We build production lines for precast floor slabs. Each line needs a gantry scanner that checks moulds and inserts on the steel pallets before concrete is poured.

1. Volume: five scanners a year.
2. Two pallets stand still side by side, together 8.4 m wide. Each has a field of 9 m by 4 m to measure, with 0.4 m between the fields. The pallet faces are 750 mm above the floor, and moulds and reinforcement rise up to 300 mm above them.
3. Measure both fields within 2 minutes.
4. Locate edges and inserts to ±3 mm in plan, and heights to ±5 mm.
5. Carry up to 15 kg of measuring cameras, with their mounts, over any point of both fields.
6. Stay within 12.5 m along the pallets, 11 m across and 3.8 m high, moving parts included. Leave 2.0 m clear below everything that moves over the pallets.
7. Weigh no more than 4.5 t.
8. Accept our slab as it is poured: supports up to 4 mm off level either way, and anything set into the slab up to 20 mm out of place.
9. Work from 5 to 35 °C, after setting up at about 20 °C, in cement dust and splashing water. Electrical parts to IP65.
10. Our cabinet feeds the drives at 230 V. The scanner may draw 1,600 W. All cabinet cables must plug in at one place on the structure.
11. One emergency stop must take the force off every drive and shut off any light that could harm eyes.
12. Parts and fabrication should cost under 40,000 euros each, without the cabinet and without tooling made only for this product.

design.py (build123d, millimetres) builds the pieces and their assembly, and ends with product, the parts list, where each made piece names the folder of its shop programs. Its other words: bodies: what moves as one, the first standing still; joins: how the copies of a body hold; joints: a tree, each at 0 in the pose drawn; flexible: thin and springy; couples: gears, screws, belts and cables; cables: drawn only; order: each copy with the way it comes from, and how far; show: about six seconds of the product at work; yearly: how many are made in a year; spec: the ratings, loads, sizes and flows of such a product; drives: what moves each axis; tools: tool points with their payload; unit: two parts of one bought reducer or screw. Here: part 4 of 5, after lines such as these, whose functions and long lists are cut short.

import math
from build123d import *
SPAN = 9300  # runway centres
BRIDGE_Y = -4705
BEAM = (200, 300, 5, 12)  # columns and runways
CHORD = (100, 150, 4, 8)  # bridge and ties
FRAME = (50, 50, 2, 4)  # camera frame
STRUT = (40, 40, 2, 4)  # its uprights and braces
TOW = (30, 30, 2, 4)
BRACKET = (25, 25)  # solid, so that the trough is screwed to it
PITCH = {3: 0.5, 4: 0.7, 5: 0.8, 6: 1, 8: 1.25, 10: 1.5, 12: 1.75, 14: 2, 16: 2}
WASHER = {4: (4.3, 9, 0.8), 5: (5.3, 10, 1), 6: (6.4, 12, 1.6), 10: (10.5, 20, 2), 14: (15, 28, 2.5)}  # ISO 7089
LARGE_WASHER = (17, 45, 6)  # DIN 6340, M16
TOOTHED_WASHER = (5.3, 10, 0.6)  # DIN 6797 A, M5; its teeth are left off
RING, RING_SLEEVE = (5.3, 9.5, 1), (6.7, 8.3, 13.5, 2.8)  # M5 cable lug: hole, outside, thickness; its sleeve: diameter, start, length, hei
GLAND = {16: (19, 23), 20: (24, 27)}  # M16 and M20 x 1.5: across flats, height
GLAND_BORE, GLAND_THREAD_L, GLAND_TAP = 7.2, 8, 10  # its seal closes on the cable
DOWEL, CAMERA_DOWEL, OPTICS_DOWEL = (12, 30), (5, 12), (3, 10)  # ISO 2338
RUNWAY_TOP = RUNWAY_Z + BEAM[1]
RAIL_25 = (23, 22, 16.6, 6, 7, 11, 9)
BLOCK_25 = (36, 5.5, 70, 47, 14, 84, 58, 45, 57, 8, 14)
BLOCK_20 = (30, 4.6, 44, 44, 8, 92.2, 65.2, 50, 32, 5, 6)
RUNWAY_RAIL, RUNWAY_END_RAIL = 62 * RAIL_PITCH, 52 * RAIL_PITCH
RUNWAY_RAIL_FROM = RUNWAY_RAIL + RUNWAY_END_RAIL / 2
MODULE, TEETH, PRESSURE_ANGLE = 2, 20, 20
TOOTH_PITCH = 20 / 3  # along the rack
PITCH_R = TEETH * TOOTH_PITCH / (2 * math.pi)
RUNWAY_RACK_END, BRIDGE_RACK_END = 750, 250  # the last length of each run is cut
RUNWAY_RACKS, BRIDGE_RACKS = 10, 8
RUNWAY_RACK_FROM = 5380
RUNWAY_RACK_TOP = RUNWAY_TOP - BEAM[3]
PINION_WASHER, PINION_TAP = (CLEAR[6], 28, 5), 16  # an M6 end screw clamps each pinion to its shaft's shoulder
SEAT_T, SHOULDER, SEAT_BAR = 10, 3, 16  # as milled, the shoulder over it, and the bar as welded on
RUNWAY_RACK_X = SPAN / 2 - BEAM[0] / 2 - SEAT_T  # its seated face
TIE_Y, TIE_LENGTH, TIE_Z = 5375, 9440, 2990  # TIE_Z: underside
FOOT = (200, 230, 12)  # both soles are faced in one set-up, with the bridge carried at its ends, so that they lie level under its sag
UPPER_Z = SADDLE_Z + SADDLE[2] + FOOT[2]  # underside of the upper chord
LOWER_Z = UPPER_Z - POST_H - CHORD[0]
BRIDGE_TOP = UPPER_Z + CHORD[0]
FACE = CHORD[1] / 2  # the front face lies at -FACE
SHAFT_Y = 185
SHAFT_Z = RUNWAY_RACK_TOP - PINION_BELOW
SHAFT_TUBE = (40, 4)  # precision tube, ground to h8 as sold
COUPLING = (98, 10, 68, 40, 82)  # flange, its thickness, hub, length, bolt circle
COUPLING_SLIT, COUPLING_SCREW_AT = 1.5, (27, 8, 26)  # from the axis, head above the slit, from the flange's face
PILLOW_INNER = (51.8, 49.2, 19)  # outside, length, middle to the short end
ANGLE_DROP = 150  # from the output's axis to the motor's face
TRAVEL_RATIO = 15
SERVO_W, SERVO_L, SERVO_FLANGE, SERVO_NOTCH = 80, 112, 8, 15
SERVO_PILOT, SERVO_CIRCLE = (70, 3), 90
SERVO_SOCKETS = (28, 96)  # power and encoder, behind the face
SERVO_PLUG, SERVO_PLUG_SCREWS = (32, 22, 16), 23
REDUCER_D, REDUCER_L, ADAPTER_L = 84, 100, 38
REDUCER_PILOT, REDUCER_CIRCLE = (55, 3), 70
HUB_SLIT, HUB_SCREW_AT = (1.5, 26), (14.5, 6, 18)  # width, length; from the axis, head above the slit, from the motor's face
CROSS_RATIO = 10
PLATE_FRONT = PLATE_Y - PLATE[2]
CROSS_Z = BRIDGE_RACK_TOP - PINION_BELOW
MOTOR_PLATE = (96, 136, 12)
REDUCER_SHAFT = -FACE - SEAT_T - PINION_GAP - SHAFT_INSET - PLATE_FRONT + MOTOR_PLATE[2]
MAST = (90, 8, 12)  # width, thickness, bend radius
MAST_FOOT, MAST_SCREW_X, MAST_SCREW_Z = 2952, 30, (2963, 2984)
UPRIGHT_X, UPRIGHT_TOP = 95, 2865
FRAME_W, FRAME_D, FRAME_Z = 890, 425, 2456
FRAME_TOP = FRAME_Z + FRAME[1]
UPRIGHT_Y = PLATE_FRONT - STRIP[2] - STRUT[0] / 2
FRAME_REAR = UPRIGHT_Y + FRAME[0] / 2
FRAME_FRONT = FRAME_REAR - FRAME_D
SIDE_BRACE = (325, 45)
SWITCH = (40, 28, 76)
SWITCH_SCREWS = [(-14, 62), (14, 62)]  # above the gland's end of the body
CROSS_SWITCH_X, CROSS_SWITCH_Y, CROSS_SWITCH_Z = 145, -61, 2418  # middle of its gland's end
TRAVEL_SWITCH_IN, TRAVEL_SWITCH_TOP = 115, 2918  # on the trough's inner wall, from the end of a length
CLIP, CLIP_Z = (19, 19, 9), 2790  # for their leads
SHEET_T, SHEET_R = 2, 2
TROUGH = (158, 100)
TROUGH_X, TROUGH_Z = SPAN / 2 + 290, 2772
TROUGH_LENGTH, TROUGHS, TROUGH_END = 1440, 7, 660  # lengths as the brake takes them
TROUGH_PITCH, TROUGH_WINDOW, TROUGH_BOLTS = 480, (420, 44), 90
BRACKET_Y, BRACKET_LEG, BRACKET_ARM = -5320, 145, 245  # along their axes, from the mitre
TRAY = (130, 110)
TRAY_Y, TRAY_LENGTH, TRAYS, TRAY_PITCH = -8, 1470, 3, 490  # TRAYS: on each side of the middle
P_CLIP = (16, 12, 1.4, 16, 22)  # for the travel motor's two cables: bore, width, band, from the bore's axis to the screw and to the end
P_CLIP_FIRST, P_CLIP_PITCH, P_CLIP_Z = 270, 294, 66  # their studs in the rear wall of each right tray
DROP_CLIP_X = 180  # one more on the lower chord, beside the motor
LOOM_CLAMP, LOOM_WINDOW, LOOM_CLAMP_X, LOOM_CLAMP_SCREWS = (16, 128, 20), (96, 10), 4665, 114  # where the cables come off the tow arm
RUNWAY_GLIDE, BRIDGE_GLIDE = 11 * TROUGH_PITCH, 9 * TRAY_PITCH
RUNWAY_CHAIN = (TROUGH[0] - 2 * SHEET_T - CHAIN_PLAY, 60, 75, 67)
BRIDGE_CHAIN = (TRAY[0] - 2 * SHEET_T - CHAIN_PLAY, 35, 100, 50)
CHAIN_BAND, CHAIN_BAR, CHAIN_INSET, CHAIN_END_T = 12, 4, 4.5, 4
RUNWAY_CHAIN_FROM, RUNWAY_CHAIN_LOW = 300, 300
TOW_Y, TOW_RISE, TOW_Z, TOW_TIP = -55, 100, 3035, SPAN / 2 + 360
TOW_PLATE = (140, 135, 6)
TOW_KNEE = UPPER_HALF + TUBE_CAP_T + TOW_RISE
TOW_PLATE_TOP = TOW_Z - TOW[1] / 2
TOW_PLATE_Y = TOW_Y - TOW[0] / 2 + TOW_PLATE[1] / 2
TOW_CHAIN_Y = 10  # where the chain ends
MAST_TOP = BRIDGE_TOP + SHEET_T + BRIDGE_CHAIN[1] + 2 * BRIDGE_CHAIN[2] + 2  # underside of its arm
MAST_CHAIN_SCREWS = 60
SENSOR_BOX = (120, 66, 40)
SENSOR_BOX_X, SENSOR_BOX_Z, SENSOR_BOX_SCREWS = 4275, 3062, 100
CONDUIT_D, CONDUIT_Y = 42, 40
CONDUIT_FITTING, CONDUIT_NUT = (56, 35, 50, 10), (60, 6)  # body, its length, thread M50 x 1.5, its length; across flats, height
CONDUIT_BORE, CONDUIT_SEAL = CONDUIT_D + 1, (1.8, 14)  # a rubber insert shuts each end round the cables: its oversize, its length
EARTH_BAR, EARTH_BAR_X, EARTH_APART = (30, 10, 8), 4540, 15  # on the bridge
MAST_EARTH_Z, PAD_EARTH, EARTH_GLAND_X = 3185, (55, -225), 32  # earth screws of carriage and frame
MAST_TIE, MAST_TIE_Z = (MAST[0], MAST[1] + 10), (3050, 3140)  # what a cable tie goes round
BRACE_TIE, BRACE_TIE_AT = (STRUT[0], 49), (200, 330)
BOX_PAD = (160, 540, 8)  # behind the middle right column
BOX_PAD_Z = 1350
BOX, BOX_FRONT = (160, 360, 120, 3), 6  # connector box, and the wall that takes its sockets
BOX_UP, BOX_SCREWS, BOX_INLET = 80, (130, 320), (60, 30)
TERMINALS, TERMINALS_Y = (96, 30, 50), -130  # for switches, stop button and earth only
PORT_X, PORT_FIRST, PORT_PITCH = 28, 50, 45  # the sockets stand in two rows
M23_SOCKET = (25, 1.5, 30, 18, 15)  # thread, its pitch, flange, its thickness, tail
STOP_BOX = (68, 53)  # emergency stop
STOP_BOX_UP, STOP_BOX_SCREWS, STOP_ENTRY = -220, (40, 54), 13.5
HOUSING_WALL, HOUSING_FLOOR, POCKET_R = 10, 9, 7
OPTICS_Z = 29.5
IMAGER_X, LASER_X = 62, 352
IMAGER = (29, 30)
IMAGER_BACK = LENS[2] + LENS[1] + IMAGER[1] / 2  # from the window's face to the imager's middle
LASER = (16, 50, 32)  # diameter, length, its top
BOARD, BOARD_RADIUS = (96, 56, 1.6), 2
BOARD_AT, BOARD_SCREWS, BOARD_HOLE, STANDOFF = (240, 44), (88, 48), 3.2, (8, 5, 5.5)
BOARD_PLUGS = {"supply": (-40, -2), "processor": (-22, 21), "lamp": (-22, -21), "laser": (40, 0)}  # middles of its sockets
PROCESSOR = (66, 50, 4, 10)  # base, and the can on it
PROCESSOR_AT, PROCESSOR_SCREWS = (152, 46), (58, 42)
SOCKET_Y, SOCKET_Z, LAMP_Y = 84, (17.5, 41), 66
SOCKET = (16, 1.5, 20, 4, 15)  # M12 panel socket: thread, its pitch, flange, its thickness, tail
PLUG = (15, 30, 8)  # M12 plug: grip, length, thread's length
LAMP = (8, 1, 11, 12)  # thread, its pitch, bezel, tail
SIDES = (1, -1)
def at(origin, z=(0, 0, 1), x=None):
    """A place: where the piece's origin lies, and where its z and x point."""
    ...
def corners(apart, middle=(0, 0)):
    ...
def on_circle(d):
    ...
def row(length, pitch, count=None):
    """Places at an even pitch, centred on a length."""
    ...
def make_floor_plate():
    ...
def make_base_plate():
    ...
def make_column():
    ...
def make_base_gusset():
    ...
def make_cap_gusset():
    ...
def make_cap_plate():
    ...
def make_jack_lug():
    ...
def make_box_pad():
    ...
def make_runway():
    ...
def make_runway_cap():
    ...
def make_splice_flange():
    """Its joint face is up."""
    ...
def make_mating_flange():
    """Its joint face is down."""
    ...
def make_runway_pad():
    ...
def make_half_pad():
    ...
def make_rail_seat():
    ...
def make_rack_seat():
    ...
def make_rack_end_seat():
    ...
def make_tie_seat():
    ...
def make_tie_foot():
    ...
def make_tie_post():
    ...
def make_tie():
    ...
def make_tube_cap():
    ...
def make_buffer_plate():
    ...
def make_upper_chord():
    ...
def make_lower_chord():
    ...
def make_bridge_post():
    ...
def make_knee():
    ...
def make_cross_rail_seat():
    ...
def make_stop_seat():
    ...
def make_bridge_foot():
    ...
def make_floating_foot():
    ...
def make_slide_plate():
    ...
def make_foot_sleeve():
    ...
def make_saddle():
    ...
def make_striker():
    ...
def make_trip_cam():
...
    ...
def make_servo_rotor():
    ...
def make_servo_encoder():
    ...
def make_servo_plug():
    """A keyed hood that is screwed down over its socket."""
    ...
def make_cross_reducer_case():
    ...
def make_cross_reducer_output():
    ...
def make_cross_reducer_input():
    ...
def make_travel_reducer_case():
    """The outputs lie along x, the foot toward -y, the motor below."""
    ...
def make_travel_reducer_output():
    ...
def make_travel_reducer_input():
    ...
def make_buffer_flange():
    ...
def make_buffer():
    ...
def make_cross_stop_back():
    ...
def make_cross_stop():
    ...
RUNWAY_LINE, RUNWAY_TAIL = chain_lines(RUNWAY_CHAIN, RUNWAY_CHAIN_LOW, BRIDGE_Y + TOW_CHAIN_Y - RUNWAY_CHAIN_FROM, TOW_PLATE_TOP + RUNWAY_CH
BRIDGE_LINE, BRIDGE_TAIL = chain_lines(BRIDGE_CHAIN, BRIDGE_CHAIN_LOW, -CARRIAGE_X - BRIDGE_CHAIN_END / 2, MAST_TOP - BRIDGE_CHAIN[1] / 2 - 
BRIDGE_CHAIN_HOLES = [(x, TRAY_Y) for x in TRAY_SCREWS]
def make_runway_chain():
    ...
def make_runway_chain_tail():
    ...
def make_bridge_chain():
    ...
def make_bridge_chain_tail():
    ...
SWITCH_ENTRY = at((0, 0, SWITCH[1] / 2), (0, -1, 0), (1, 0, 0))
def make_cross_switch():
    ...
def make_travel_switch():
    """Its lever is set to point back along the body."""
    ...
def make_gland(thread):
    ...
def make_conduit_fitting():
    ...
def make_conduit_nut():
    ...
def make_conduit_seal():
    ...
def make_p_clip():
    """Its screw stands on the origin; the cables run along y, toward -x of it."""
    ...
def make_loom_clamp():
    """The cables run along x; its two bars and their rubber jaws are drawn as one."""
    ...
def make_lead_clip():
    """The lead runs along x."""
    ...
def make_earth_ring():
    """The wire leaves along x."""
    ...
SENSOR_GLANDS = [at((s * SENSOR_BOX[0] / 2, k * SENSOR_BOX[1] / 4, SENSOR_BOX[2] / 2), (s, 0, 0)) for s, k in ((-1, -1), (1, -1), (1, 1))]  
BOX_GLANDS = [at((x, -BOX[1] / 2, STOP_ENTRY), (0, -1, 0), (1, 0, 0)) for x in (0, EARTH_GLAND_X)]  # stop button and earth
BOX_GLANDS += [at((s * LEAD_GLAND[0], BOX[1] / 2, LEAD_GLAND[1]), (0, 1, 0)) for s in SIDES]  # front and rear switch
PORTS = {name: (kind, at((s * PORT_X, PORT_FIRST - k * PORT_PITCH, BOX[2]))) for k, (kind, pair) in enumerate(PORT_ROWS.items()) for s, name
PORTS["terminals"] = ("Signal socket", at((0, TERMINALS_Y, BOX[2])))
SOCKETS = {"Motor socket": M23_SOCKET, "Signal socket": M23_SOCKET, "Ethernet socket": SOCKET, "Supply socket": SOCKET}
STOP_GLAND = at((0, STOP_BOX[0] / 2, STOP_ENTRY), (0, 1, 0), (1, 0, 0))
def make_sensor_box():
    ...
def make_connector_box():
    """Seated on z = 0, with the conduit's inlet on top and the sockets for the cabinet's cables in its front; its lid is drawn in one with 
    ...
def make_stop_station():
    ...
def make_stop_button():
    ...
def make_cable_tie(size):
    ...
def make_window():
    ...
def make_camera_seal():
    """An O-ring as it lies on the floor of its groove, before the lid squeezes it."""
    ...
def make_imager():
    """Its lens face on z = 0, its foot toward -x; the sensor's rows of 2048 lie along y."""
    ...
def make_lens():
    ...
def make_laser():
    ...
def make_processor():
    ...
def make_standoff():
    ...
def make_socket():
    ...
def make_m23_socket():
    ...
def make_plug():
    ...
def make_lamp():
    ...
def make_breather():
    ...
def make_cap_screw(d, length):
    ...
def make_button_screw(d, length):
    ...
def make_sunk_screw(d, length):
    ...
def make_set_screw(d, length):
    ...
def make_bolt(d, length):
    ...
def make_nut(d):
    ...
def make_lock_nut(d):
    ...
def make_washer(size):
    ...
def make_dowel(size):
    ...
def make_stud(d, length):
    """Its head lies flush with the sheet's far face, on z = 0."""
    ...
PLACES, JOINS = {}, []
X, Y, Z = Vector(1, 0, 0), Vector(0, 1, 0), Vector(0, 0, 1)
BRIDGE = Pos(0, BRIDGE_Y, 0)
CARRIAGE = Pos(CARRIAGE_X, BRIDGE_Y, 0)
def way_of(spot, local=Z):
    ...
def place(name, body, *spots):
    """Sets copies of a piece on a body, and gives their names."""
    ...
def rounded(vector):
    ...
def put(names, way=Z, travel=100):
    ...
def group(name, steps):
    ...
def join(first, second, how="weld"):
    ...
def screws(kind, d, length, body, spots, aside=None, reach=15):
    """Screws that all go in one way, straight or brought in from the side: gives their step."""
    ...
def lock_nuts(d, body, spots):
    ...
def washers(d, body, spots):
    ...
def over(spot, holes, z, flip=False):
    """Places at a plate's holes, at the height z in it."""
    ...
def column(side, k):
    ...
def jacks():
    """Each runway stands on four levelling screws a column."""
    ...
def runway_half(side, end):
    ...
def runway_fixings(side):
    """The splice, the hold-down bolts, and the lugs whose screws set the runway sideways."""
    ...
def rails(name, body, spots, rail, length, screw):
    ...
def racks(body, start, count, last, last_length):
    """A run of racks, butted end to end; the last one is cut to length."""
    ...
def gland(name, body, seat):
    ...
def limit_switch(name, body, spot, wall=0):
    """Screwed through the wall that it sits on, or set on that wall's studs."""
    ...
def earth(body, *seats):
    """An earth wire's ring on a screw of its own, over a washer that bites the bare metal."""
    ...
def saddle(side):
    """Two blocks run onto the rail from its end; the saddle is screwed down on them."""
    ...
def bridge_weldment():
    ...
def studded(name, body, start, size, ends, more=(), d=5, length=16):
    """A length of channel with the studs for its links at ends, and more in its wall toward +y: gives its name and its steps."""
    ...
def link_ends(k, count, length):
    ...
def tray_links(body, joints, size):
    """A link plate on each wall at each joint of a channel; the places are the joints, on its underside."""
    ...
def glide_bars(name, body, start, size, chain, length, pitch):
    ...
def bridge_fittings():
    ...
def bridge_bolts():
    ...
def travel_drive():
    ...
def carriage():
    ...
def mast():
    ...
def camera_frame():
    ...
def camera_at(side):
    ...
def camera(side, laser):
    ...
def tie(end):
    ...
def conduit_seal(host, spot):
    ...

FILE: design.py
def trough():
    starts = [at((TROUGH_X, y - BRACKET[0] / 2, TROUGH_Z), Z, Y) for y in BRACKETS]
    steps, lengths = [], []
    for k, start in enumerate(starts):
        switch = [hole for spot in TRAVEL_SWITCHES if 0 < spot.position.Y - start.position.Y < TROUGH_LENGTH for hole in over(spot, SWITCH_SCREWS, 0)]
        sheet, laid = studded("End trough" if k == TROUGHS else "Feed trough" if k == FEED_TROUGH else "Trough", "frame", start, TROUGH, link_ends(k, len(starts), TROUGH_LENGTH), switch, 4, 40)
        steps, lengths = steps + laid, lengths + [sheet]
    holes = [start * Pos(BRACKET[0] / 2, s * TROUGH_BOLTS / 2) for start in starts for s in SIDES]
    steps += screws("Button screw", 6, 12, "frame", [hole * Pos(0, 0, SHEET_T) for hole in holes])
    inlet = at((TROUGH_X, CONDUIT_Y, TROUGH_Z), -Z)
    fitting = place("Conduit fitting", "frame", inlet)
    steps += put(fitting, -Z, 30) + put(place("Conduit nut", "frame", inlet * at((0, 0, -SHEET_T), -Z)), Z, 30) + conduit_seal(fitting, CONDUIT_TOP)
    for k, start in enumerate(starts[:TROUGHS]):
        spots = [start * at((x, TROUGH[0] / 2, CLIP_Z - TROUGH_Z), Y, X) for x in row(TROUGH_LENGTH, TROUGH_PITCH)]
        clips = place("Lead clip", "frame", *[spot for spot in spots if not CONDUIT_Y < spot.position.Y < RUNWAY_CHAIN_FROM])
        join(clips, lengths[k], "glue")
        steps += put(clips, -X, 20)
    steps += glide_bars("Runway glide", "frame", starts[0], TROUGH, RUNWAY_CHAIN, RUNWAY_GLIDE, TROUGH_PITCH) + tray_links("frame", starts[1:], TROUGH)
    return steps + [step for spot in TRAVEL_SWITCHES for step in limit_switch("Travel switch", "frame", spot)]


def runway_chain():
    steps = put(place("Runway chain", "frame", RUNWAY_CHAIN_AT) + place("Runway chain tail", "bridge", RUNWAY_CHAIN_AT), Z, 400)
    steps += screws("Button screw", 6, 16, "frame", over(RUNWAY_CHAIN_AT, RUNWAY_CHAIN_HOLES, CHAIN_END_T)) + lock_nuts(6, "frame", over(RUNWAY_CHAIN_AT, RUNWAY_CHAIN_HOLES, -SHEET_T, True))
    return steps + screws("Button screw", 6, 10, "bridge", over(TOW_PLATE_AT, TOW_PLATE_TAPS, TOW_PLATE[2] + CHAIN_END_T))


def bridge_chain():
    steps = put(place("Bridge chain", "bridge", BRIDGE_CHAIN_AT) + place("Bridge chain tail", "carriage", BRIDGE_CHAIN_AT), Z, 400)
    anchors = over(BRIDGE_CHAIN_AT, BRIDGE_CHAIN_HOLES, CHAIN_END_T)
    steps += washers(4, "bridge", anchors) + screws("Button screw", 4, 12, "bridge", [anchor * Pos(0, 0, WASHER[4][2]) for anchor in anchors]) + mast()
    steps += screws("Sunk screw", 6, 12, "carriage", [CARRIAGE * at((0, TRAY_Y + s * MAST_CHAIN_SCREWS / 2, MAST_TOP - CHAIN_END_T), -Z) for s in SIDES])
    ties = place("Mast tie", "carriage", *[CARRIAGE * Pos(0, PLATE_FRONT - MAST_TIE[1] / 2, z) for z in MAST_TIE_Z])
    join(ties, ["Mast-1"], "tie")
    return steps + [{"put": ties, "in_place": "tied"}]


def connector_box():
    box = place("Connector box", "frame", BOX_AT)
    steps = put(box, Y, 200) + screws("Cap screw", 6, 12, "frame", over(BOX_AT, corners(BOX_SCREWS), 6), reach=BOX[2])
    steps += conduit_seal(box, CONDUIT_FOOT - Z * GLAND_TAP) + put([place(kind, "frame", BOX_AT * port)[0] for kind, port in PORTS.values()], Y, 30)
    steps += put(place("Stop station", "frame", STOP_BOX_AT) + place("Stop button", "frame", STOP_BOX_AT * Pos(0, 0, STOP_BOX[1] + 11)), Y, 200)
    steps += screws("Cap screw", 4, 10, "frame", over(STOP_BOX_AT, corners(STOP_BOX_SCREWS), 4), reach=STOP_BOX[1])
    steps += [step for seat in BOX_GLANDS for step in gland("Box gland", "frame", BOX_AT * seat)]
    return steps + gland("Stop gland", "frame", STOP_BOX_AT * STOP_GLAND) + earth("frame", FRAME_EARTH)


FRAME_MIDDLE = FRAME_REAR - FRAME_D / 2
BRACKETS = [BRACKET_Y + k * TROUGH_LENGTH for k in range(TROUGHS + 1)]
BOX_PAD_AT = at((SPAN / 2, BEAM[1] / 2, BOX_PAD_Z), Y, -X)
TOW_PLATE_AT = BRIDGE * Pos(TROUGH_X, TOW_PLATE_Y, TOW_PLATE_TOP - TOW_PLATE[2])
TRAVEL_SWITCHES = [at((TROUGH_X - TROUGH[0] / 2, y, TRAVEL_SWITCH_TOP), -X, Y) for y in TRAVEL_SWITCH_Y]
EARTH_BAR_AT = BRIDGE * Pos(EARTH_BAR_X, TRAY_Y, BRIDGE_TOP)
BRIDGE_EARTHS = [EARTH_BAR_AT * at((x, y, EARTH_BAR[2]), Z, x * X) for x, y in EARTH_TAPS]
CARRIAGE_EARTH = CARRIAGE * at((0, PLATE_FRONT - MAST[1], MAST_EARTH_Z), -Y, Z)
FRAME_EARTH = BOX_PAD_AT * at((*PAD_EARTH, BOX_PAD[2]), Z, Y)
SENSOR_BOX_AT = BRIDGE * at((SENSOR_BOX_X, TRAY_Y - TRAY[0] / 2, SENSOR_BOX_Z), -Y, X)
BOX_AT, STOP_BOX_AT = BOX_PAD_AT * Pos(0, BOX_UP, BOX_PAD[2]), BOX_PAD_AT * Pos(0, STOP_BOX_UP, BOX_PAD[2])
CONDUIT_FOOT = (BOX_AT * Pos(0, BOX[1] / 2, BOX[2] / 2)).position
CONDUIT_TOP = Vector(TROUGH_X, CONDUIT_Y, TROUGH_Z - CONDUIT_SEAL[1] - 2)
SOLES = {s: BRIDGE * Pos(s * SPAN / 2, 0, UPPER_Z - FOOT[2]) for s in SIDES}
DROP_CLIP_AT = BRIDGE * at((DROP_CLIP_X, FACE, LOWER_Z + CHORD[0] / 2), Y, X)
CROSS_SWITCHES = {s: CARRIAGE * at((s * CROSS_SWITCH_X - SWITCH[1] / 2, CROSS_SWITCH_Y, CROSS_SWITCH_Z), X, Y) for s in SIDES}
TRAVEL_MOTOR = BRIDGE * at((0, SHAFT_Y, SHAFT_Z - ANGLE_DROP), Z, -Y)
CROSS_DRIVE = CARRIAGE * at((0, PLATE_FRONT - MOTOR_PLATE[2], CROSS_Z), Y, -X)
CROSS_MOTOR = CROSS_DRIVE * Pos(0, 0, -REDUCER_L)
RUNWAY_CHAIN_AT = at((TROUGH_X, RUNWAY_CHAIN_FROM, TROUGH_Z + SHEET_T), Z, Y)
BRIDGE_CHAIN_AT = BRIDGE * at((0, TRAY_Y, BRIDGE_TOP + SHEET_T), Z, -X)


def erect():
    """The whole order of assembly."""
    steps = [step for side in SIDES for k in (-1, 0, 1) for step in column(side, k)] + jacks()
    for side in SIDES:
        steps += runway_half(side, -1) + runway_half(side, 1) + runway_fixings(side)
        start = at((side * SPAN / 2, -side * RUNWAY_RAIL_FROM, RUNWAY_TOP + SEAT_T), Z, side * Y)
        steps += rails("Runway rail", "frame", [start * Pos(RUNWAY_END_RAIL + k * RUNWAY_RAIL, 0) for k in range(2)], RAIL_25, RUNWAY_RAIL, 20)
        steps += rails("Runway end rail", "frame", [start], RAIL_25, RUNWAY_END_RAIL, 20)
        steps += racks("frame", at((side * RUNWAY_RACK_X, side * RUNWAY_RACK_FROM, RUNWAY_RACK_TOP), -Z, -side * Y), RUNWAY_RACKS, "Runway end rack", RUNWAY_RACK_END)
        steps += saddle(side)
    steps += trough() + group("bridge", bridge_weldment() + bridge_fittings()) + put(["@bridge"], Z, 600) + bridge_bolts()
    steps += travel_drive() + carriage() + camera_frame() + camera(1, "Red laser") + camera(-1, "Violet laser")
    return steps + bridge_chain() + runway_chain() + tie(-1) + tie(1) + connector_box()


ORDER = erect()


# ================================================================ cables (a corner of a way is a body and a point)
BLACK, RED, TEAL, GREEN, EARTH = "black rubber", "red rubber", "#14585a rubber", "#3f9a3a rubber", "#8fae2a rubber"
WIRE, PAIR, LEAD = 1.4, 2, 5  # a single lead, the pitch of two, and a switch's or earth's cable
LANE, BEND = 9.5, 3.4  # cables side by side; the radius of a bend, in diameters
# side by side in the runway chain, from the runway outward: diameter, sheath
LOOM = {"travel encoder": (7, GREEN), "travel motor": (9, BLACK), "left Ethernet": (7, TEAL), "left camera": (7.5, BLACK), "cross motor": (9, BLACK), "earth": (LEAD, EARTH),
        "cross encoder": (7, GREEN), "right Ethernet": (7, TEAL), "right camera": (7.5, BLACK), "sensor box": (6, TEAL)}
# in the bridge chain, from the rear; on the mast, from the left
CARRIED = ["left Ethernet", "left camera", "left switch", "cross motor", "earth", "cross encoder", "right switch", "right Ethernet", "right camera"]
PACK = sorted([(r * math.cos(math.radians(turn)), r * math.sin(math.radians(turn))) for r, count, first in ((13.5, 8, 10), (4.5, 2, 55)) for turn in range(first, 360, 360 // count)])  # in the conduit
CONDUIT_WAY, CONDUIT_BEND = [CONDUIT_FOOT + 170 * Z, Vector(4825, 165, 2200), Vector(TROUGH_X, CONDUIT_Y, 2680)], 300
LOOM_Z = BRIDGE_TOP + SHEET_T + 8  # over the heads of the tray's screws
LOOM_MIDDLE = TRAY_Y + (list(LOOM).index("earth") - (len(LOOM) - 1) / 2) * LANE  # the earth wire runs straight to its screw
MAST_LOOP, SPARE_LOOP = MAST_TOP + 50, 85  # the encoder cable is longer than its neighbours
UNDER_TIE = (TIE_Z - 22, TIE_Z - 11)  # the cross motor's two cables pass under the front tie
MAST_CABLE_Y, BRACE_CABLE_Y = PLATE_FRONT - MAST[1] - 5, UPRIGHT_Y - STRUT[1] / 2 - 4.5


def on(body, spot, *points):
    return [(body, (spot * Pos(*point[:3])).position, *point[3:]) for point in points]


def cable(d, finish, way):
    """Rounds each corner of a way, by its own radius if it has one."""
    points = [corner[1] for corner in way]
    legs = [(b - a).normalized() for a, b in zip(points, points[1:])]
    through = [(way[0][0], points[0], legs[0])]
    for (body, point, *radius), before, after in zip(way[1:], legs, legs[1:]):
        turn = math.radians(before.get_angle(after))
        back = max((radius or [BEND * d])[0] * math.tan(turn / 2), d / 2)
        through += [(body, point - before * back, before), (body, point + after * back, after)]
    through.append((way[-1][0], points[-1], legs[-1]))
    kept = [spot for spot, last in zip(through, [None] + through) if not last or (spot[1] - last[1]).length > 1]
    return {"d": d, "finish": finish, "through": [[body, rounded(point), rounded(way)] for body, point, way in kept]}


def in_chain(chain, spot, line, tail, bodies, lane):
    fixed, moving = ([(x, lane, z, chain[2]) for x, z in part] for part in (line[1:-1], tail[-2:0:-1]))
    return on(bodies[0], spot, *fixed) + on(bodies[1], spot, *moving)


def in_box(name, px, py):
    """From a cable's socket, or from the terminals, to its hole in the conduit's seal."""
    inlet = [(-px, BOX[1] / 2 - 30, BOX[2] / 2 + py)]
    if name not in PORTS:
        return on("frame", BOX_AT, (-px, TERMINALS_Y + TERMINALS[1] / 2, TERMINALS[2] / 2), (-px, PORT_FIRST, TERMINALS[2] / 2), *inlet)
    kind, port = PORTS[name]
    x, y, z = port.position
    level = BOX[2] / 2 + 5 - (PORT_FIRST - y) / 3
    return on("frame", BOX_AT, (x, y, z - SOCKETS[kind][4]), (x, y, level), (x, PORT_FIRST + 45, level), *inlet)


def to_bridge(k):
    """From the connector box up the conduit, through the runway chain and over the tow arm onto the bridge."""
    (px, py), lane = PACK[k], (k - (len(LOOM) - 1) / 2) * LANE
    aside, level = Vector(px, py, 0), TROUGH_Z + SHEET_T + RUNWAY_CHAIN[1] / 2
    way = in_box(list(LOOM)[k], px, py) + [("frame", point + aside, CONDUIT_BEND) for point in CONDUIT_WAY]
    way += on("frame", Pos(TROUGH_X, CONDUIT_Y, level), (px, py, 12 - py, 44 - py), (px, 85, 12 - py), (lane, 185, 12 - py), (lane, RUNWAY_CHAIN_FROM - CONDUIT_Y, 0))
    way += in_chain(RUNWAY_CHAIN, RUNWAY_CHAIN_AT, RUNWAY_LINE, RUNWAY_TAIL, ("frame", "bridge"), -lane)
    high, fan, y = TOW_Z + TOW[1] / 2 + 7, k * LANE, LOOM_MIDDLE - lane
    way += on("bridge", BRIDGE, (TROUGH_X + lane, TOW_CHAIN_Y + 40, high - 7), (TROUGH_X + lane, TOW_CHAIN_Y + 5, high), (TROUGH_X + lane, -40 - 1.2 * fan, high, 31 + 0.8 * fan))
    return way + on("bridge", BRIDGE, (TOW_KNEE - 15, -18 - 0.95 * fan, high), (LOOM_CLAMP_X + 35, y, LOOM_Z), (LOOM_CLAMP_X - 35, y, LOOM_Z))


def tray_lane(name):
    return (len(CARRIED) // 2 - CARRIED.index(name)) * LANE


def to_carriage(name, spare=0, start=60):
    """Along the tray, through the bridge chain, over the mast and down its front. Gives the way, and its x on the mast."""
    lane = tray_lane(name)
    y, x, top = TRAY_Y + lane, -lane, MAST_LOOP + spare
    way = on("bridge", BRIDGE, (TRAYS * TRAY_LENGTH + start, y, LOOM_Z), (120, y, LOOM_Z), (0, y, BRIDGE_TOP + SHEET_T + BRIDGE_CHAIN[1] / 2))
    way += in_chain(BRIDGE_CHAIN, BRIDGE_CHAIN_AT, BRIDGE_LINE, BRIDGE_TAIL, ("bridge", "carriage"), -lane)
    return way + on("carriage", CARRIAGE, (105, y, MAST_TOP - BRIDGE_CHAIN[1] / 2), (105, y, top), (x, y, top, 72 + lane), (x, MAST_CABLE_Y, top)), x


def to_plug(face, body, k, *points):
    """Into a motor's power (0) or encoder (1) plug."""
    return on(body, face, *points, (0, SERVO_W / 2 + SERVO_PLUG[2], -SERVO_SOCKETS[k]))


def into_gland(body, seat, straight=45):
    return on(body, seat, (0, 0, straight), (0, 0, -GLAND_TAP))


def into_ring(body, seat):
    mouth, high = sum(RING_SLEEVE[1:3]), TOOTHED_WASHER[2] + RING_SLEEVE[3]
    return on(body, seat, (mouth + 15, 0, high), (mouth, 0, high))


def loom():
    ways = {}
    for k, name in enumerate(("travel motor", "travel encoder")):
        aside, off = (-1) ** k * (P_CLIP[0] - LOOM[name][0]) / 2, P_CLIP[2] + P_CLIP[0] / 2  # side by side in their clips
        x, y, z = DROP_CLIP_X - P_CLIP[3] - aside, TRAY_Y + TRAY[0] / 2 + off, BRIDGE_TOP + P_CLIP_Z - P_CLIP[3] + aside
        ways[name] = on("bridge", BRIDGE, (TRAYS * TRAY_LENGTH + 60, y, z), (P_CLIP_FIRST - 25, y, z), (x, FACE + off, z), (x, FACE + off, LOWER_Z + 10))
        ways[name] += to_plug(TRAVEL_MOTOR, "bridge", k, (45, x + 95, -SERVO_SOCKETS[k]), (0, x + 40, -SERVO_SOCKETS[k]))
    for k, name in enumerate(("cross motor", "cross encoder")):
        way, x = to_carriage(name, k * SPARE_LOOP)
        ways[name] = way + on("carriage", CARRIAGE, (x, MAST_CABLE_Y, UNDER_TIE[k])) + to_plug(CROSS_MOTOR, "carriage", k, (0, UNDER_TIE[k] - CROSS_Z, -SERVO_SOCKETS[k]))
    for s, hand in zip(SIDES, ("right", "left")):
        for k, kind in enumerate(("Ethernet", "camera")[::s]):
            way, x = to_carriage(f"{hand} {kind}")
            slope, low = FRAME_TOP + SIDE_BRACE[0] + UPRIGHT_X - 16 + 13 * k, FRAME_TOP + 4.5  # height of the brace's line at x = 0
            side = s * (CROSS_BAR_X[1] - 5 + 10 * k)
            way += on("carriage", CARRIAGE, (x, MAST_CABLE_Y, MAST_FOOT + 75), (s * (100 + 12 * k), BRACE_CABLE_Y, UPRIGHT_TOP), (s * (155 + 8 * k), BRACE_CABLE_Y, slope - 155 - 8 * k), (s * (345 + 8 * k), BRACE_CABLE_Y, slope - 345 - 8 * k))
            way += on("carriage", CARRIAGE, (side, FRAME_MIDDLE + 100, low), (side, FRAME_FRONT - 85, low, 75))
            out, z = -SOCKET[3] - PLUG[1], SOCKET_Z[kind == "Ethernet"]
            ways[f"{hand} {kind}"] = way + on("carriage", camera_at(s), (out - 52, SOCKET_Y, z, 50), (out, SOCKET_Y, z))
    front = TRAY_Y - (TRAY[0] + SENSOR_BOX[2]) / 2
    ways["sensor box"] = on("bridge", BRIDGE, (TRAYS * TRAY_LENGTH + 40, front, LOOM_Z), (SENSOR_BOX_X - SENSOR_BOX[0] / 2 - 45, front, LOOM_Z)) + into_gland("bridge", SENSOR_BOX_AT * SENSOR_GLANDS[0])
    ways["earth"] = into_ring("bridge", BRIDGE_EARTHS[0])
    return [cable(*LOOM[name], to_bridge(k) + ways[name]) for k, name in enumerate(LOOM)]


def cross_switch_lead(side, hand, seat):
    """From the sensor box into the tray, and on to a switch of the carriage."""
    start, turn = (SENSOR_BOX_AT * seat).position, TRAYS * TRAY_LENGTH + 55
    run, x = to_carriage(f"{hand} switch", start=55)
    way = into_gland("bridge", SENSOR_BOX_AT * seat)[:0:-1] + on("bridge", Pos(turn, 0, start.Z), (0, start.Y, 0), (0, BRIDGE_Y + TRAY_Y - x, 0)) + run
    inside, front = side * (UPRIGHT_X - STRUT[0]), UPRIGHT_Y - FRAME[0] / 2 - 6
    way += on("carriage", CARRIAGE, (x, MAST_CABLE_Y, MAST_FOOT + 60), (inside, front + 20, CROSS_Z + 40), (inside, front, FRAME_TOP + 30), (inside, front, FRAME_Z - 14))
    way += on("carriage", CARRIAGE, *[(side * (CROSS_SWITCH_X - 38), CROSS_SWITCH_Y, z) for z in (FRAME_Z - 14, CROSS_SWITCH_Z - 55)])
    return cable(LEAD, BLACK, way + into_gland("carriage", CROSS_SWITCHES[side] * SWITCH_ENTRY, 55))


def travel_switch_lead(side, switch, seat):
    """Along the trough in its clips, and down behind the conduit to the connector box."""
    entry, wall = (switch * SWITCH_ENTRY).position, TROUGH_X - TROUGH[0] / 2 - (CLIP[2] + 1) / 2
    down, top = CONDUIT_Y + 60 - 5 * side, entry.Z + 45
    way = on("frame", Pos(), tuple(entry - Z * GLAND_TAP), (entry.X, entry.Y, top), (entry.X, entry.Y + 40 * side, top), (wall, entry.Y + 40 * side, CLIP_Z), (wall, down, CLIP_Z), (wall, down, TROUGH_Z - 30))
    way += [("frame", point + Vector(-5 * side, 32, 0), 100) for point in reversed(CONDUIT_WAY)]
    x, z = seat.position.X, seat.position.Z
    return cable(LEAD, BLACK, way + on("frame", BOX_AT, (x, BOX[1] / 2 + 60, z), (x, BOX[1] / 4, z), (x, TERMINALS_Y + TERMINALS[1] / 2, TERMINALS[2] - 5)))


def earth_wires():
    """From the terminals to the frame, and from the bridge on to the carriage."""
    frame = on("frame", BOX_AT, (EARTH_GLAND_X, TERMINALS_Y - TERMINALS[1] / 2, STOP_ENTRY), (EARTH_GLAND_X, -BOX[1] / 2 - 35, STOP_ENTRY)) + into_ring("frame", FRAME_EARTH)
    carriage = into_ring("bridge", BRIDGE_EARTHS[1])[::-1] + to_carriage("earth")[0] + into_ring("carriage", CARRIAGE_EARTH)
    return [cable(LEAD, EARTH, frame), cable(LEAD, EARTH, carriage)]


def camera_leads(side):
    """Inside a camera: x back, y down, z toward the lid."""
    board, can = HOUSING_FLOOR + STANDOFF[0] + BOARD[2], HOUSING_FLOOR + sum(PROCESSOR[2:])
    low, high = OPTICS_Z + 2, SOCKET_Z[1]
    imager = (IMAGER_EYE * Pos(0, 5, -IMAGER_BACK - IMAGER[1] / 2)).position

    def pad(name, z, dx=0, dy=0):
        x, y = BOARD_AT[0] + BOARD_PLUGS[name][0] + dx, BOARD_AT[1] + BOARD_PLUGS[name][1] + dy
        return [(x, y, z), (x, y, board)]

    def module(x, y, z):
        return [(PROCESSOR_AT[0] + x, PROCESSOR_AT[1] + y, z), (PROCESSOR_AT[0] + x, PROCESSOR_AT[1] + y, can)]

    leads = [
        (3, BLACK, [(SOCKET[4], SOCKET_Y, SOCKET_Z[0]), (27, SOCKET_Y, SOCKET_Z[0]), (25, 18, 22), (72, 18, 24), (100, 32, low), (170, 32, low)] + pad("supply", low)),
        (3, TEAL, [(SOCKET[4], SOCKET_Y, high), (27, SOCKET_Y, high), (25, 18, high), (72, 18, high), (100, 42, high)] + module(-15, -4, high)),
        (1, "#c98a2b plastic", [tuple(imager), tuple(imager - IMAGER_AXIS * 5), (72, 21, imager.Z), (95, 56, imager.Z)] + module(-15, 10, imager.Z)),
        (3, BLACK, pad("processor", low + 4)[::-1] + module(15, 15, low + 4)),
    ]
    for s, sheath in zip(SIDES, (RED, BLACK)):
        z = OPTICS_Z + s * PAIR / 2
        leads.append((WIRE, sheath, [(LAMP[3], LAMP_Y, z), (19, LAMP_Y, z), (17, 13, z), (76, 13, z), (98, 25, z + 6)] + pad("lamp", z + 6, dx=s * PAIR / 2)))
        leads.append((WIRE, sheath, pad("laser", z, dy=s * PAIR / 2)[::-1] + [(325, 26, z), (LASER_X, 16, z), (LASER_X, LASER[2], z)]))
    return [cable(d, finish, on("carriage", camera_at(side), *points)) for d, finish, points in leads]


CONDUIT = cable(CONDUIT_D, BLACK, [("frame", CONDUIT_FOOT + Z * (CONDUIT_SEAL[1] - GLAND_TAP))] + [("frame", point, CONDUIT_BEND) for point in CONDUIT_WAY] + [("frame", CONDUIT_TOP)])
STOP_LEAD = cable(7, BLACK, on("frame", STOP_BOX_AT * STOP_GLAND, (0, 0, -GLAND_TAP)) + on("frame", BOX_AT, (0, TERMINALS_Y - TERMINALS[1] / 2, STOP_ENTRY)))
SIGNAL_LEAD = cable(8, BLACK, on("frame", BOX_AT, (0, TERMINALS_Y, BOX[3] + TERMINALS[2]), (0, TERMINALS_Y, BOX[2] - M23_SOCKET[4])))
SWITCH_LEADS = [cross_switch_lead(*lead) for lead in zip(SIDES, ("right", "left"), SENSOR_GLANDS[1:])] + [travel_switch_lead(*lead) for lead in zip(SIDES, TRAVEL_SWITCHES, BOX_GLANDS[2:])]
CABLES = loom() + SWITCH_LEADS + earth_wires() + camera_leads(1) + camera_leads(-1) + [CONDUIT, STOP_LEAD, SIGNAL_LEAD]


def copies(name, piece):
    return [spot * piece for spot in PLACES[name]]


if __name__ == "__main__":
    assembly = Compound(children=[
        *copies("Floor plate", make_floor_plate()),  # Floor plate
        *copies("Base plate", make_base_plate()),  # Base plate
        *copies("Column", make_column()),  # Column
        *copies("Base gusset", make_base_gusset()),  # Base gusset
        *copies("Cap plate", make_cap_plate()),  # Cap plate
        *copies("Cap gusset", make_cap_gusset()),  # Cap gusset
        *copies("Box pad", make_box_pad()),  # Box pad
        *copies("Runway", make_runway()),  # Runway

        *copies("Splice flange", make_splice_flange()),  # Splice flange
        *copies("Mating flange", make_mating_flange()),  # Mating flange
        *copies("Runway cap", make_runway_cap()),  # Runway cap
        *copies("Runway pad", make_runway_pad()),  # Runway pad
        *copies("Half pad", make_half_pad()),  # Half pad
        *copies("Rail seat", make_rail_seat()),  # Rail seat
        *copies("Tie seat", make_tie_seat()),  # Tie seat
        *copies("Rack seat", make_rack_seat()),  # Rack seat
        *copies("Rack end seat", make_rack_end_seat()),  # Rack end seat
        *copies("Bracket arm", make_bracket_arm()),  # Bracket arm
        *copies("Bracket leg", make_bracket_leg()),  # Bracket leg
        *copies("Large washer", make_washer(LARGE_WASHER)),  # Large washer
        *copies("Jack lug", make_jack_lug()),  # Jack lug
        *copies("Runway rail", make_runway_rail()),  # Runway rail
        *copies("Runway end rail", make_runway_end_rail()),  # Runway end rail
        *copies("Rack", make_rack()),  # Rack
        *copies("Runway end rack", make_runway_end_rack()),  # Runway end rack
        *copies("Runway block", make_runway_block()),  # Runway block
        *copies("Saddle", make_saddle()),  # Saddle
        *copies("Dowel", make_dowel(DOWEL)),  # Dowel
        *copies("Slide plate", make_slide_plate()),  # Slide plate
        *copies("Striker", make_striker()),  # Striker
        *copies("Trough", make_trough()),  # Trough
        *copies("Feed trough", make_feed_trough()),  # Feed trough
        *copies("End trough", make_end_trough()),  # End trough
        *copies("Conduit fitting", make_conduit_fitting()),  # Conduit fitting
        *copies("Conduit nut", make_conduit_nut()),  # Conduit nut
        *copies("Conduit seal", make_conduit_seal()),  # Conduit seal
        *copies("Lead clip", make_lead_clip()),  # Lead clip
        *copies("Runway glide", make_runway_glide()),  # Runway glide
        *copies("Tray link", make_tray_link()),  # Tray link
        *copies("Travel switch", make_travel_switch()),  # Travel switch
        *copies("Switch gland", make_gland(16)),  # Switch gland
        *copies("Lower chord", make_lower_chord()),  # Lower chord
        *copies("Upper chord", make_upper_chord()),  # Upper chord
        *copies("Bridge post", make_bridge_post()),  # Bridge post
        *copies("Tube cap", make_tube_cap()),  # Tube cap
        *copies("Knee", make_knee()),  # Knee
        *copies("Bridge foot", make_bridge_foot()),  # Bridge foot
        *copies("Floating foot", make_floating_foot()),  # Floating foot
        *copies("Foot sleeve", make_foot_sleeve()),  # Foot sleeve
        *copies("Trip cam", make_trip_cam()),  # Trip cam
        *copies("Cross rail seat", make_cross_rail_seat()),  # Cross rail seat
        *copies("Stop seat", make_stop_seat()),  # Stop seat
        *copies("Strike pad", make_strike_pad()),  # Strike pad
        *copies("Tow strut", make_tow_strut()),  # Tow strut
        *copies("Tow bar", make_tow_bar()),  # Tow bar
        *copies("Tow plate", make_tow_plate()),  # Tow plate
        *copies("Trip plate", make_trip_plate()),  # Trip plate
        *copies("Earth bar", make_earth_bar()),  # Earth bar
        *copies("Reducer stub", make_reducer_stub()),  # Reducer stub
        *copies("Reducer plate", make_reducer_plate()),  # Reducer plate
        *copies("Bearing stub", make_bearing_stub()),  # Bearing stub
        *copies("Bearing plate", make_bearing_plate()),  # Bearing plate
        *copies("End bearing plate", make_end_bearing_plate()),  # End bearing plate
        *copies("Bridge rail", make_bridge_rail()),  # Bridge rail
        *copies("Bridge end rack", make_bridge_end_rack()),  # Bridge end rack
        *copies("Bridge block", make_bridge_block()),  # Bridge block
        *copies("Cross stop back", make_cross_stop_back()),  # Cross stop back
        *copies("Cross stop", make_cross_stop()),  # Cross stop
        *copies("Plain tray", make_plain_tray()),  # Plain tray
        *copies("Glide tray", make_glide_tray()),  # Glide tray
        *copies("End tray", make_end_tray()),  # End tray
        *copies("Toothed washer", make_washer(TOOTHED_WASHER)),  # Toothed washer
        *copies("Earth ring", make_earth_ring()),  # Earth ring
        *copies("Bridge glide", make_bridge_glide()),  # Bridge glide
        *copies("P-clip", make_p_clip()),  # P-clip
        *copies("Loom clamp", make_loom_clamp()),  # Loom clamp
        *copies("Sensor box", make_sensor_box()),  # Sensor box
        *copies("Box gland", make_gland(16)),  # Box gland
        *copies("Travel reducer input", make_travel_reducer_input()),  # Travel reducer input
        *copies("Travel reducer case", make_travel_reducer_case()),  # Travel reducer case
        *copies("Travel reducer output", make_travel_reducer_output()),  # Travel reducer output
        *copies("Key", make_key()),  # Key
        *copies("Coupling half", make_coupling_half()),  # Coupling half
        *copies("Clamp half", make_clamp_half()),  # Clamp half
        *copies("Coupling disc", make_coupling_disc()),  # Coupling disc
        *copies("Servo rotor", make_servo_rotor()),  # Servo rotor
        *copies("Servo stator", make_servo_stator()),  # Servo stator
        *copies("Servo encoder", make_servo_encoder()),  # Servo encoder
        *copies("Servo plug", make_servo_plug()),  # Servo plug
        *copies("Inner shaft", make_inner_shaft()),  # Inner shaft
        *copies("Outer shaft", make_outer_shaft()),  # Outer shaft
        *copies("Pinion shaft", make_pinion_shaft()),  # Pinion shaft
        *copies("Pillow inner ring", make_pillow_inner_ring()),  # Pillow inner ring
        *copies("Pillow housing", make_pillow_housing()),  # Pillow housing
        *copies("Pillow outer ring", make_pillow_outer_ring()),  # Pillow outer ring
        *copies("Pinion", make_pinion()),  # Pinion
        *copies("Pinion washer", make_pinion_washer()),  # Pinion washer
        *copies("Carriage plate", make_carriage_plate()),  # Carriage plate
        *copies("Cross reducer input", make_cross_reducer_input()),  # Cross reducer input
        *copies("Cross reducer output", make_cross_reducer_output()),  # Cross reducer output
        *copies("Cross reducer case", make_cross_reducer_case()),  # Cross reducer case
        *copies("Motor plate", make_motor_plate()),  # Motor plate
        *copies("Jack block", make_jack_block()),  # Jack block
        *copies("Long bar", make_long_bar()),  # Long bar
        *copies("Cross bar", make_cross_bar()),  # Cross bar
        *copies("Bar cap", make_bar_cap()),  # Bar cap
        *copies("Camera pad", make_camera_pad()),  # Camera pad
        *copies("Upright", make_upright()),  # Upright
        *copies("Upright cap", make_upright_cap()),  # Upright cap
        *copies("Upright strip", make_upright_strip()),  # Upright strip
        *copies("Switch plate", make_switch_plate()),  # Switch plate
        *copies("Front brace", make_front_brace()),  # Front brace
        *copies("Side brace", make_side_brace()),  # Side brace
        *copies("Brace tie", make_cable_tie(BRACE_TIE)),  # Brace tie
        *copies("Cross switch", make_cross_switch()),  # Cross switch
        *copies("Camera housing", make_camera_housing()),  # Camera housing
        *copies("Optics dowel", make_dowel(OPTICS_DOWEL)),  # Optics dowel
        *copies("Camera dowel", make_dowel(CAMERA_DOWEL)),  # Camera dowel
        *copies("Imager window", make_window()),  # Imager window
        *copies("Laser window", make_window()),  # Laser window
        *copies("Supply socket", make_socket()),  # Supply socket
        *copies("Ethernet socket", make_socket()),  # Ethernet socket
        *copies("Lamp", make_lamp()),  # Lamp
        *copies("Breather", make_breather()),  # Breather
        *copies("Imager bracket", make_imager_bracket()),  # Imager bracket
        *copies("Imager", make_imager()),  # Imager
        *copies("Lens", make_lens()),  # Lens
        *copies("Laser mount", make_laser_mount()),  # Laser mount
        *copies("Red laser", make_laser()),  # Red laser
        *copies("Processor", make_processor()),  # Processor
        *copies("Standoff", make_standoff()),  # Standoff
        *copies("Camera board", make_camera_board()),  # Camera board
        *copies("Camera seal", make_camera_seal()),  # Camera seal
        *copies("Camera lid", make_camera_lid()),  # Camera lid
        *copies("Camera plug", make_plug()),  # Camera plug
        *copies("Violet laser", make_laser()),  # Violet laser
        *copies("Bridge chain", make_bridge_chain()),  # Bridge chain
        *copies("Bridge chain tail", make_bridge_chain_tail()),  # Bridge chain tail
        *copies("Mast", make_mast()),  # Mast
        *copies("Mast tie", make_cable_tie(MAST_TIE)),  # Mast tie
        *copies("Runway chain", make_runway_chain()),  # Runway chain
        *copies("Runway chain tail", make_runway_chain_tail()),  # Runway chain tail
        *copies("Tie", make_tie()),  # Tie
        *copies("Tie post", make_tie_post()),  # Tie post
        *copies("Tie foot", make_tie_foot()),  # Tie foot
        *copies("Buffer plate", make_buffer_plate()),  # Buffer plate
        *copies("Buffer flange", make_buffer_flange()),  # Buffer flange
        *copies("Buffer", make_buffer()),  # Buffer
        *copies("Connector box", make_connector_box()),  # Connector box
        *copies("Motor socket", make_m23_socket()),  # Motor socket
        *copies("Signal socket", make_m23_socket()),  # Signal socket
        *copies("Stop station", make_stop_station()),  # Stop station
        *copies("Stop button", make_stop_button()),  # Stop button
        *copies("Stop gland", make_gland(20)),  # Stop gland
        *copies("Bolt M6x40", make_bolt(6, 40)),  # Bolt M6x40
        *copies("Bolt M8x16", make_bolt(8, 16)),  # Bolt M8x16
        *copies("Bolt M8x25", make_bolt(8, 25)),  # Bolt M8x25
        *copies("Bolt M10x20", make_bolt(10, 20)),  # Bolt M10x20
        *copies("Bolt M10x25", make_bolt(10, 25)),  # Bolt M10x25
        *copies("Bolt M10x30", make_bolt(10, 30)),  # Bolt M10x30
        *copies("Bolt M10x40", make_bolt(10, 40)),  # Bolt M10x40
        *copies("Bolt M12x55", make_bolt(12, 55)),  # Bolt M12x55
        *copies("Bolt M14x35", make_bolt(14, 35)),  # Bolt M14x35
        *copies("Bolt M16x70", make_bolt(16, 70)),  # Bolt M16x70
        *copies("Bolt M16x80", make_bolt(16, 80)),  # Bolt M16x80
        *copies("Button screw M4x8", make_button_screw(4, 8)),  # Button screw M4x8
        *copies("Button screw M4x12", make_button_screw(4, 12)),  # Button screw M4x12
        *copies("Button screw M4x40", make_button_screw(4, 40)),  # Button screw M4x40
        *copies("Button screw M5x8", make_button_screw(5, 8)),  # Button screw M5x8
        *copies("Button screw M6x10", make_button_screw(6, 10)),  # Button screw M6x10
        *copies("Button screw M6x12", make_button_screw(6, 12)),  # Button screw M6x12
        *copies("Button screw M6x16", make_button_screw(6, 16)),  # Button screw M6x16
        *copies("Cap screw M3x6", make_cap_screw(3, 6)),  # Cap screw M3x6
        *copies("Cap screw M3x8", make_cap_screw(3, 8)),  # Cap screw M3x8
        *copies("Cap screw M3x10", make_cap_screw(3, 10)),  # Cap screw M3x10
        *copies("Cap screw M3x20", make_cap_screw(3, 20)),  # Cap screw M3x20
        *copies("Cap screw M3x40", make_cap_screw(3, 40)),  # Cap screw M3x40
        *copies("Cap screw M4x10", make_cap_screw(4, 10)),  # Cap screw M4x10
        *copies("Cap screw M4x25", make_cap_screw(4, 25)),  # Cap screw M4x25
        *copies("Cap screw M5x12", make_cap_screw(5, 12)),  # Cap screw M5x12
        *copies("Cap screw M5x16", make_cap_screw(5, 16)),  # Cap screw M5x16
        *copies("Cap screw M6x12", make_cap_screw(6, 12)),  # Cap screw M6x12
        *copies("Cap screw M6x16", make_cap_screw(6, 16)),  # Cap screw M6x16
        *copies("Cap screw M6x20", make_cap_screw(6, 20)),  # Cap screw M6x20
        *copies("Cap screw M6x25", make_cap_screw(6, 25)),  # Cap screw M6x25
        *copies("Cap screw M8x20", make_cap_screw(8, 20)),  # Cap screw M8x20
        *copies("Cap screw M8x25", make_cap_screw(8, 25)),  # Cap screw M8x25
        *copies("Cap screw M8x30", make_cap_screw(8, 30)),  # Cap screw M8x30
        *copies("Lock nut M4", make_lock_nut(4)),  # Lock nut M4
        *copies("Lock nut M5", make_lock_nut(5)),  # Lock nut M5
        *copies("Lock nut M6", make_lock_nut(6)),  # Lock nut M6
        *copies("Nut M6", make_nut(6)),  # Nut M6
        *copies("Nut M10", make_nut(10)),  # Nut M10
        *copies("Nut M12", make_nut(12)),  # Nut M12
        *copies("Nut M16", make_nut(16)),  # Nut M16
        *copies("Set screw M4x6", make_set_screw(4, 6)),  # Set screw M4x6
        *copies("Set screw M8x8", make_set_screw(8, 8)),  # Set screw M8x8
        *copies("Stud M4x40", make_stud(4, 40)),  # Stud M4x40
        *copies("Stud M5x16", make_stud(5, 16)),  # Stud M5x16
        *copies("Sunk screw M3x8", make_sunk_screw(3, 8)),  # Sunk screw M3x8
        *copies("Sunk screw M6x12", make_sunk_screw(6, 12)),  # Sunk screw M6x12
        *copies("Sunk screw M6x35", make_sunk_screw(6, 35)),  # Sunk screw M6x35
        *copies("Washer M4", make_washer(WASHER[4])),  # Washer M4
        *copies("Washer M5", make_washer(WASHER[5])),  # Washer M5
        *copies("Washer M6", make_washer(WASHER[6])),  # Washer M6
        *copies("Washer M10", make_washer(WASHER[10])),  # Washer M10
        *copies("Washer M14", make_washer(WASHER[14])),  # Washer M14
    ])


# ================================================================ product
WHITE = "#e9e9e4 paint"


def made(*names, material="mild steel S235", finish=WHITE):
    return {name: {"folder": name.lower().replace(" ", "_"), "material": material, "finish": finish} for name in names}


def bought(what, material, finish, grams, threads=None):
    return {"bought": what, "material": material, "finish": finish, "grams": grams, **({"threads": threads} if threads else {})}


def thread(d, start, way, depth, pitch=None, male=False):
    return {"male": male, "d": d, "pitch": pitch or PITCH[d], "from": list(Vector(start)), "to": list(Vector(start) + way * depth)}


def block_threads(block):
    return [thread(block[9], (x, y, block[0]), -Z, block[10]) for x, y in corners(block[7:9])]


def adapter_threads(face):
    return [thread(6, (x, y, face), Z, 14) for x, y in on_circle(SERVO_CIRCLE)]


def gland_threads(*seats, d=16):
    return [thread(d, seat.position, -way_of(seat), GLAND_TAP, 1.5) for seat in seats]


def thrust(torque, ratio, efficiency):
    """Newtons along the rack."""
    return round(torque * ratio * efficiency / PITCH_R * 1000, -1)


GUIDE_25 = "profile rail and carriage 25, flanged, in matched lengths of 3720 and 3120, 26.5 kN"
GUIDE_20 = "profile rail and carriage 20, long, 4200 long, 21.2 kN"
RACK_SET = "helical rack and pinion set, module 2, 20 teeth, hardened and ground, quality 6"
SERVO = "AC servo motor 80 frame, 230 V 750 W, 2.39 N m, 3000 rpm, 4.8 A, multiturn absolute encoder, IP65"
TRAVEL_REDUCER = f"right-angle planetary reducer 90, {TRAVEL_RATIO} to 1, two output shafts, 3 arcmin"
CROSS_REDUCER = f"planetary reducer 80, {CROSS_RATIO} to 1, 3 arcmin"
PILLOW = "cast pillow block with sealed insert bearing, bore 40, tapped for two grub screws, 29.6 kN"
DISC_COUPLING = "backlash-free disc coupling 98 with clamp hubs, bores 20 and 40, 120 N m, 1 degree"
BUFFER = "polyurethane crane buffer 100 x 100 on a steel flange"
STOP_BLOCK = "polyurethane buffer block 90 x 58 x 40, 90 Shore A, on a steel back"
STATION = "boxed emergency stop button, two opening contacts, 24 V 3 A, IP65"
WIDE_CHAIN = "energy chain, 125 x 43 inside, R 75, gliding, 5.8 m with end brackets and cable clamps"
FLAT_CHAIN = "energy chain, 97 x 18 inside, R 100, gliding, 4.8 m with end brackets and cable clamps"
GLAND_THREADS = {d: [thread(d, (0, 0, 0), -Z, GLAND_THREAD_L, 1.5, True)] for d in GLAND}
SOCKET_THREADS = [thread(SOCKET[0], (0, 0, 0), -Z, SOCKET[4], SOCKET[1], True), thread(12, (0, 0, SOCKET[3]), -Z, PLUG[2] + 1, 1)]
M23_THREAD = [thread(M23_SOCKET[0], (0, 0, 0), -Z, M23_SOCKET[4], M23_SOCKET[1], True)]
PORT_THREADS = [thread(SOCKETS[kind][0], port.position, -Z, BOX_FRONT, SOCKETS[kind][1]) for kind, port in PORTS.values()]
COUPLING_THREADS = [thread(8, (-COUPLING_SCREW_AT[0], COUPLING_SLIT / 2, COUPLING_SCREW_AT[2]), Y, 19)] + [thread(6, (x, y, 0), Z, COUPLING[1]) for x, y in COUPLING_TAPS]
HUB_THREAD = [thread(5, (HUB_SCREW_AT[0], HUB_SLIT[0] / 2, HUB_SCREW_AT[2]), Y, 15)]
TURN = 360 / (TEETH * TOOTH_PITCH)  # degrees of a pinion for each mm
SCAN, PASSES = 9000, (3050, 1350, -1350, -3050)  # each pass sees 3.1 m of width, so two cover a pallet

product = {
    "name": "Gantry scanner for precast floor slabs",
    "yearly": 5,
    "pieces": {
        **made("Floor plate", "Base plate", "Column", "Base gusset", "Cap gusset", "Cap plate", "Jack lug", "Box pad"),
        **made("Runway", "Runway cap", "Splice flange", "Mating flange", "Runway pad", "Half pad", "Rail seat", "Rack seat", "Rack end seat", "Bracket arm", "Bracket leg"),
        **made("Tie", "Tube cap", "Tie post", "Tie foot", "Tie seat", "Buffer plate"),
        **made("Upper chord", "Lower chord", "Bridge post", "Knee", "Bridge foot", "Floating foot", "Cross rail seat", "Stop seat", "Trip cam", "Trip plate", "Strike pad", "Striker", "Earth bar"),
        **made("Bearing stub", "Bearing plate", "End bearing plate", "Reducer stub", "Reducer plate", "Tow strut", "Tow bar", "Tow plate", "Mast"),
        **made("Long bar", "Bar cap", "Cross bar", "Camera pad", "Upright", "Upright cap", "Upright strip", "Front brace", "Side brace", "Switch plate"),
        **made("Trough", "Feed trough", "End trough", "Plain tray", "Glide tray", "End tray", "Tray link", material="steel DC01"),
        **made("Runway glide", "Bridge glide", material="HDPE", finish="white plastic"),
        **made("Saddle", "Foot sleeve", "Pinion shaft", "Pinion washer", material="steel C45", finish="blackened steel"),
        **made("Slide plate", material="phosphor bronze", finish="bronze"),
        **made("Inner shaft", "Outer shaft", material="structural steel S355", finish="#2b2d30 paint"),
        **made("Carriage plate", "Motor plate", "Jack block", material="aluminium 6061-T6", finish="#dcdcd6 anodised aluminium"),
        **made("Camera housing", "Imager bracket", "Laser mount", material="aluminium 6061-T6", finish="#141618 anodised aluminium"),
        **made("Camera lid", material="aluminium 5052-H32", finish="#141618 anodised aluminium"),
        **made("Camera board", material="FR4", finish="green plastic"),
        "Runway rail": bought(GUIDE_25, "bearing steel", "ground steel", 11940),
        "Runway end rail": bought(GUIDE_25, "bearing steel", "ground steel", 10020),
        "Runway block": bought(GUIDE_25, "bearing steel", "ground steel", 590, block_threads(BLOCK_25)),
        "Bridge rail": bought(GUIDE_20, "bearing steel", "ground steel", 9280),
        "Bridge block": bought(GUIDE_20, "bearing steel", "blackened steel", 390, block_threads(BLOCK_20)),
        "Rack": bought(RACK_SET, "steel C45", "blackened steel", 4050),
        "Runway end rack": bought(RACK_SET, "steel C45", "blackened steel", 3040),
        "Bridge end rack": bought(RACK_SET, "steel C45", "blackened steel", 1010),
        "Pinion": bought(RACK_SET, "case-hardening steel 16MnCr5", "ground steel", 280),
        "Coupling half": bought(DISC_COUPLING, "aluminium", "#141618 anodised aluminium", 440, COUPLING_THREADS),
        "Clamp half": bought(DISC_COUPLING, "aluminium", "#141618 anodised aluminium", 340, COUPLING_THREADS),
        "Coupling disc": bought(DISC_COUPLING, "stainless spring steel", "bright steel", 70),
        "Key": bought("parallel key DIN6885 A 6 x 6 x 32, steel C45", "steel C45", "bright steel", 8.7),
        "Pillow housing": bought(PILLOW, "cast iron", "#1d2a24 paint", 1380),
        "Pillow outer ring": bought(PILLOW, "bearing steel 100Cr6 with rubber seals", "bright steel", 341),
        "Pillow inner ring": bought(PILLOW, "bearing steel 100Cr6", "bright steel", 279, [thread(8, grub.position, -way_of(grub), (PILLOW_INNER[0] - SHAFT_TUBE[0]) / 2) for grub in GRUB_SEATS]),
        "Servo stator": bought(SERVO, "aluminium and electrical steel", "black paint", 1900, [thread(3, (s * SERVO_PLUG_SCREWS / 2, SERVO_W / 2, -z), -Y, 6) for s in SIDES for z in SERVO_SOCKETS]),
        "Servo rotor": bought(SERVO, "steel", "bright steel", 750),
        "Servo encoder": bought(SERVO, "PBT", "black plastic", 120),
        "Servo plug": bought("keyed servo cable plug, screwed hood, 250 V 16 A, IP67", "PBT", "black plastic", 25),
        "Travel reducer case": bought(TRAVEL_REDUCER, "aluminium and steel", "#2b2d30 paint", 4600, adapter_threads(-ANGLE_DROP)),
        "Travel reducer output": bought(TRAVEL_REDUCER, "steel", "bright steel", 1140),
        "Travel reducer input": bought(TRAVEL_REDUCER, "steel", "bright steel", 450, HUB_THREAD),
        "Cross reducer case": bought(CROSS_REDUCER, "aluminium and steel", "#1b5f95 paint", 1900, adapter_threads(-REDUCER_L) + [thread(6, (x, y, 0), -Z, 14) for x, y in on_circle(REDUCER_CIRCLE)]),
        "Cross reducer output": bought(CROSS_REDUCER, "steel", "bright steel", 790, [thread(6, (0, 0, REDUCER_SHAFT), -Z, PINION_TAP)]),
        "Cross reducer input": bought(CROSS_REDUCER, "steel", "bright steel", 420, HUB_THREAD),
        "Buffer flange": bought(BUFFER, "steel", "blackened steel", 630),
        "Buffer": bought(BUFFER, "polyurethane", "#a8142a plastic", 480),
        "Cross stop back": bought(STOP_BLOCK, "steel", "#a9803f paint", 320),
        "Cross stop": bought(STOP_BLOCK, "polyurethane", "#a9803f plastic", 190),
        "Runway chain": bought(WIDE_CHAIN, "PA6-GF30", "black plastic", 7400),
        "Runway chain tail": bought(WIDE_CHAIN, "PA6-GF30", "black plastic", 2200),
        "Bridge chain": bought(FLAT_CHAIN, "PA6-GF30", "black plastic", 3700),
        "Bridge chain tail": bought(FLAT_CHAIN, "PA6-GF30", "black plastic", 1300),
        "Cross switch": bought("limit switch with roller plunger, 1 NO + 1 NC, 24 V 3 A, IP65", "zinc", "#2c3566 paint", 190, gland_threads(SWITCH_ENTRY)),
        "Travel switch": bought("limit switch with adjustable roller lever, 1 NO + 1 NC, 24 V 3 A, IP65", "zinc", "#59608f paint", 210, gland_threads(SWITCH_ENTRY)),
        "Switch gland": bought("grey nylon screw gland, thread M16 x 1.5, for cables of 4.5 to 10 mm, IP68", "PA6", "#d8d8d0 plastic", 6, GLAND_THREADS[16]),
        "Box gland": bought("black nylon screw gland, thread M16 x 1.5, for cables of 4.5 to 10 mm, IP68", "PA6", "black plastic", 6, GLAND_THREADS[16]),
        "Stop gland": bought("black nylon screw gland, thread M20 x 1.5, for cables of 7 to 13 mm, IP68", "PA6", "black plastic", 10, GLAND_THREADS[20]),
        "Conduit fitting": bought("straight nylon fitting for corrugated conduit 42, thread M50 x 1.5", "PA6", "black plastic", 45, [thread(CONDUIT_FITTING[2], (0, 0, 0), -Z, CONDUIT_FITTING[3], 1.5, True)]),
        "Conduit nut": bought("nylon back nut, thread M50 x 1.5", "PA6", "black plastic", 8, [thread(CONDUIT_FITTING[2], (0, 0, 0), Z, CONDUIT_NUT[1], 1.5)]),
        "Conduit seal": bought("split multi-hole sealing insert for a 43 bore, ten cables of 5 to 9 mm, IP66", "rubber EPDM", "black rubber", 17),
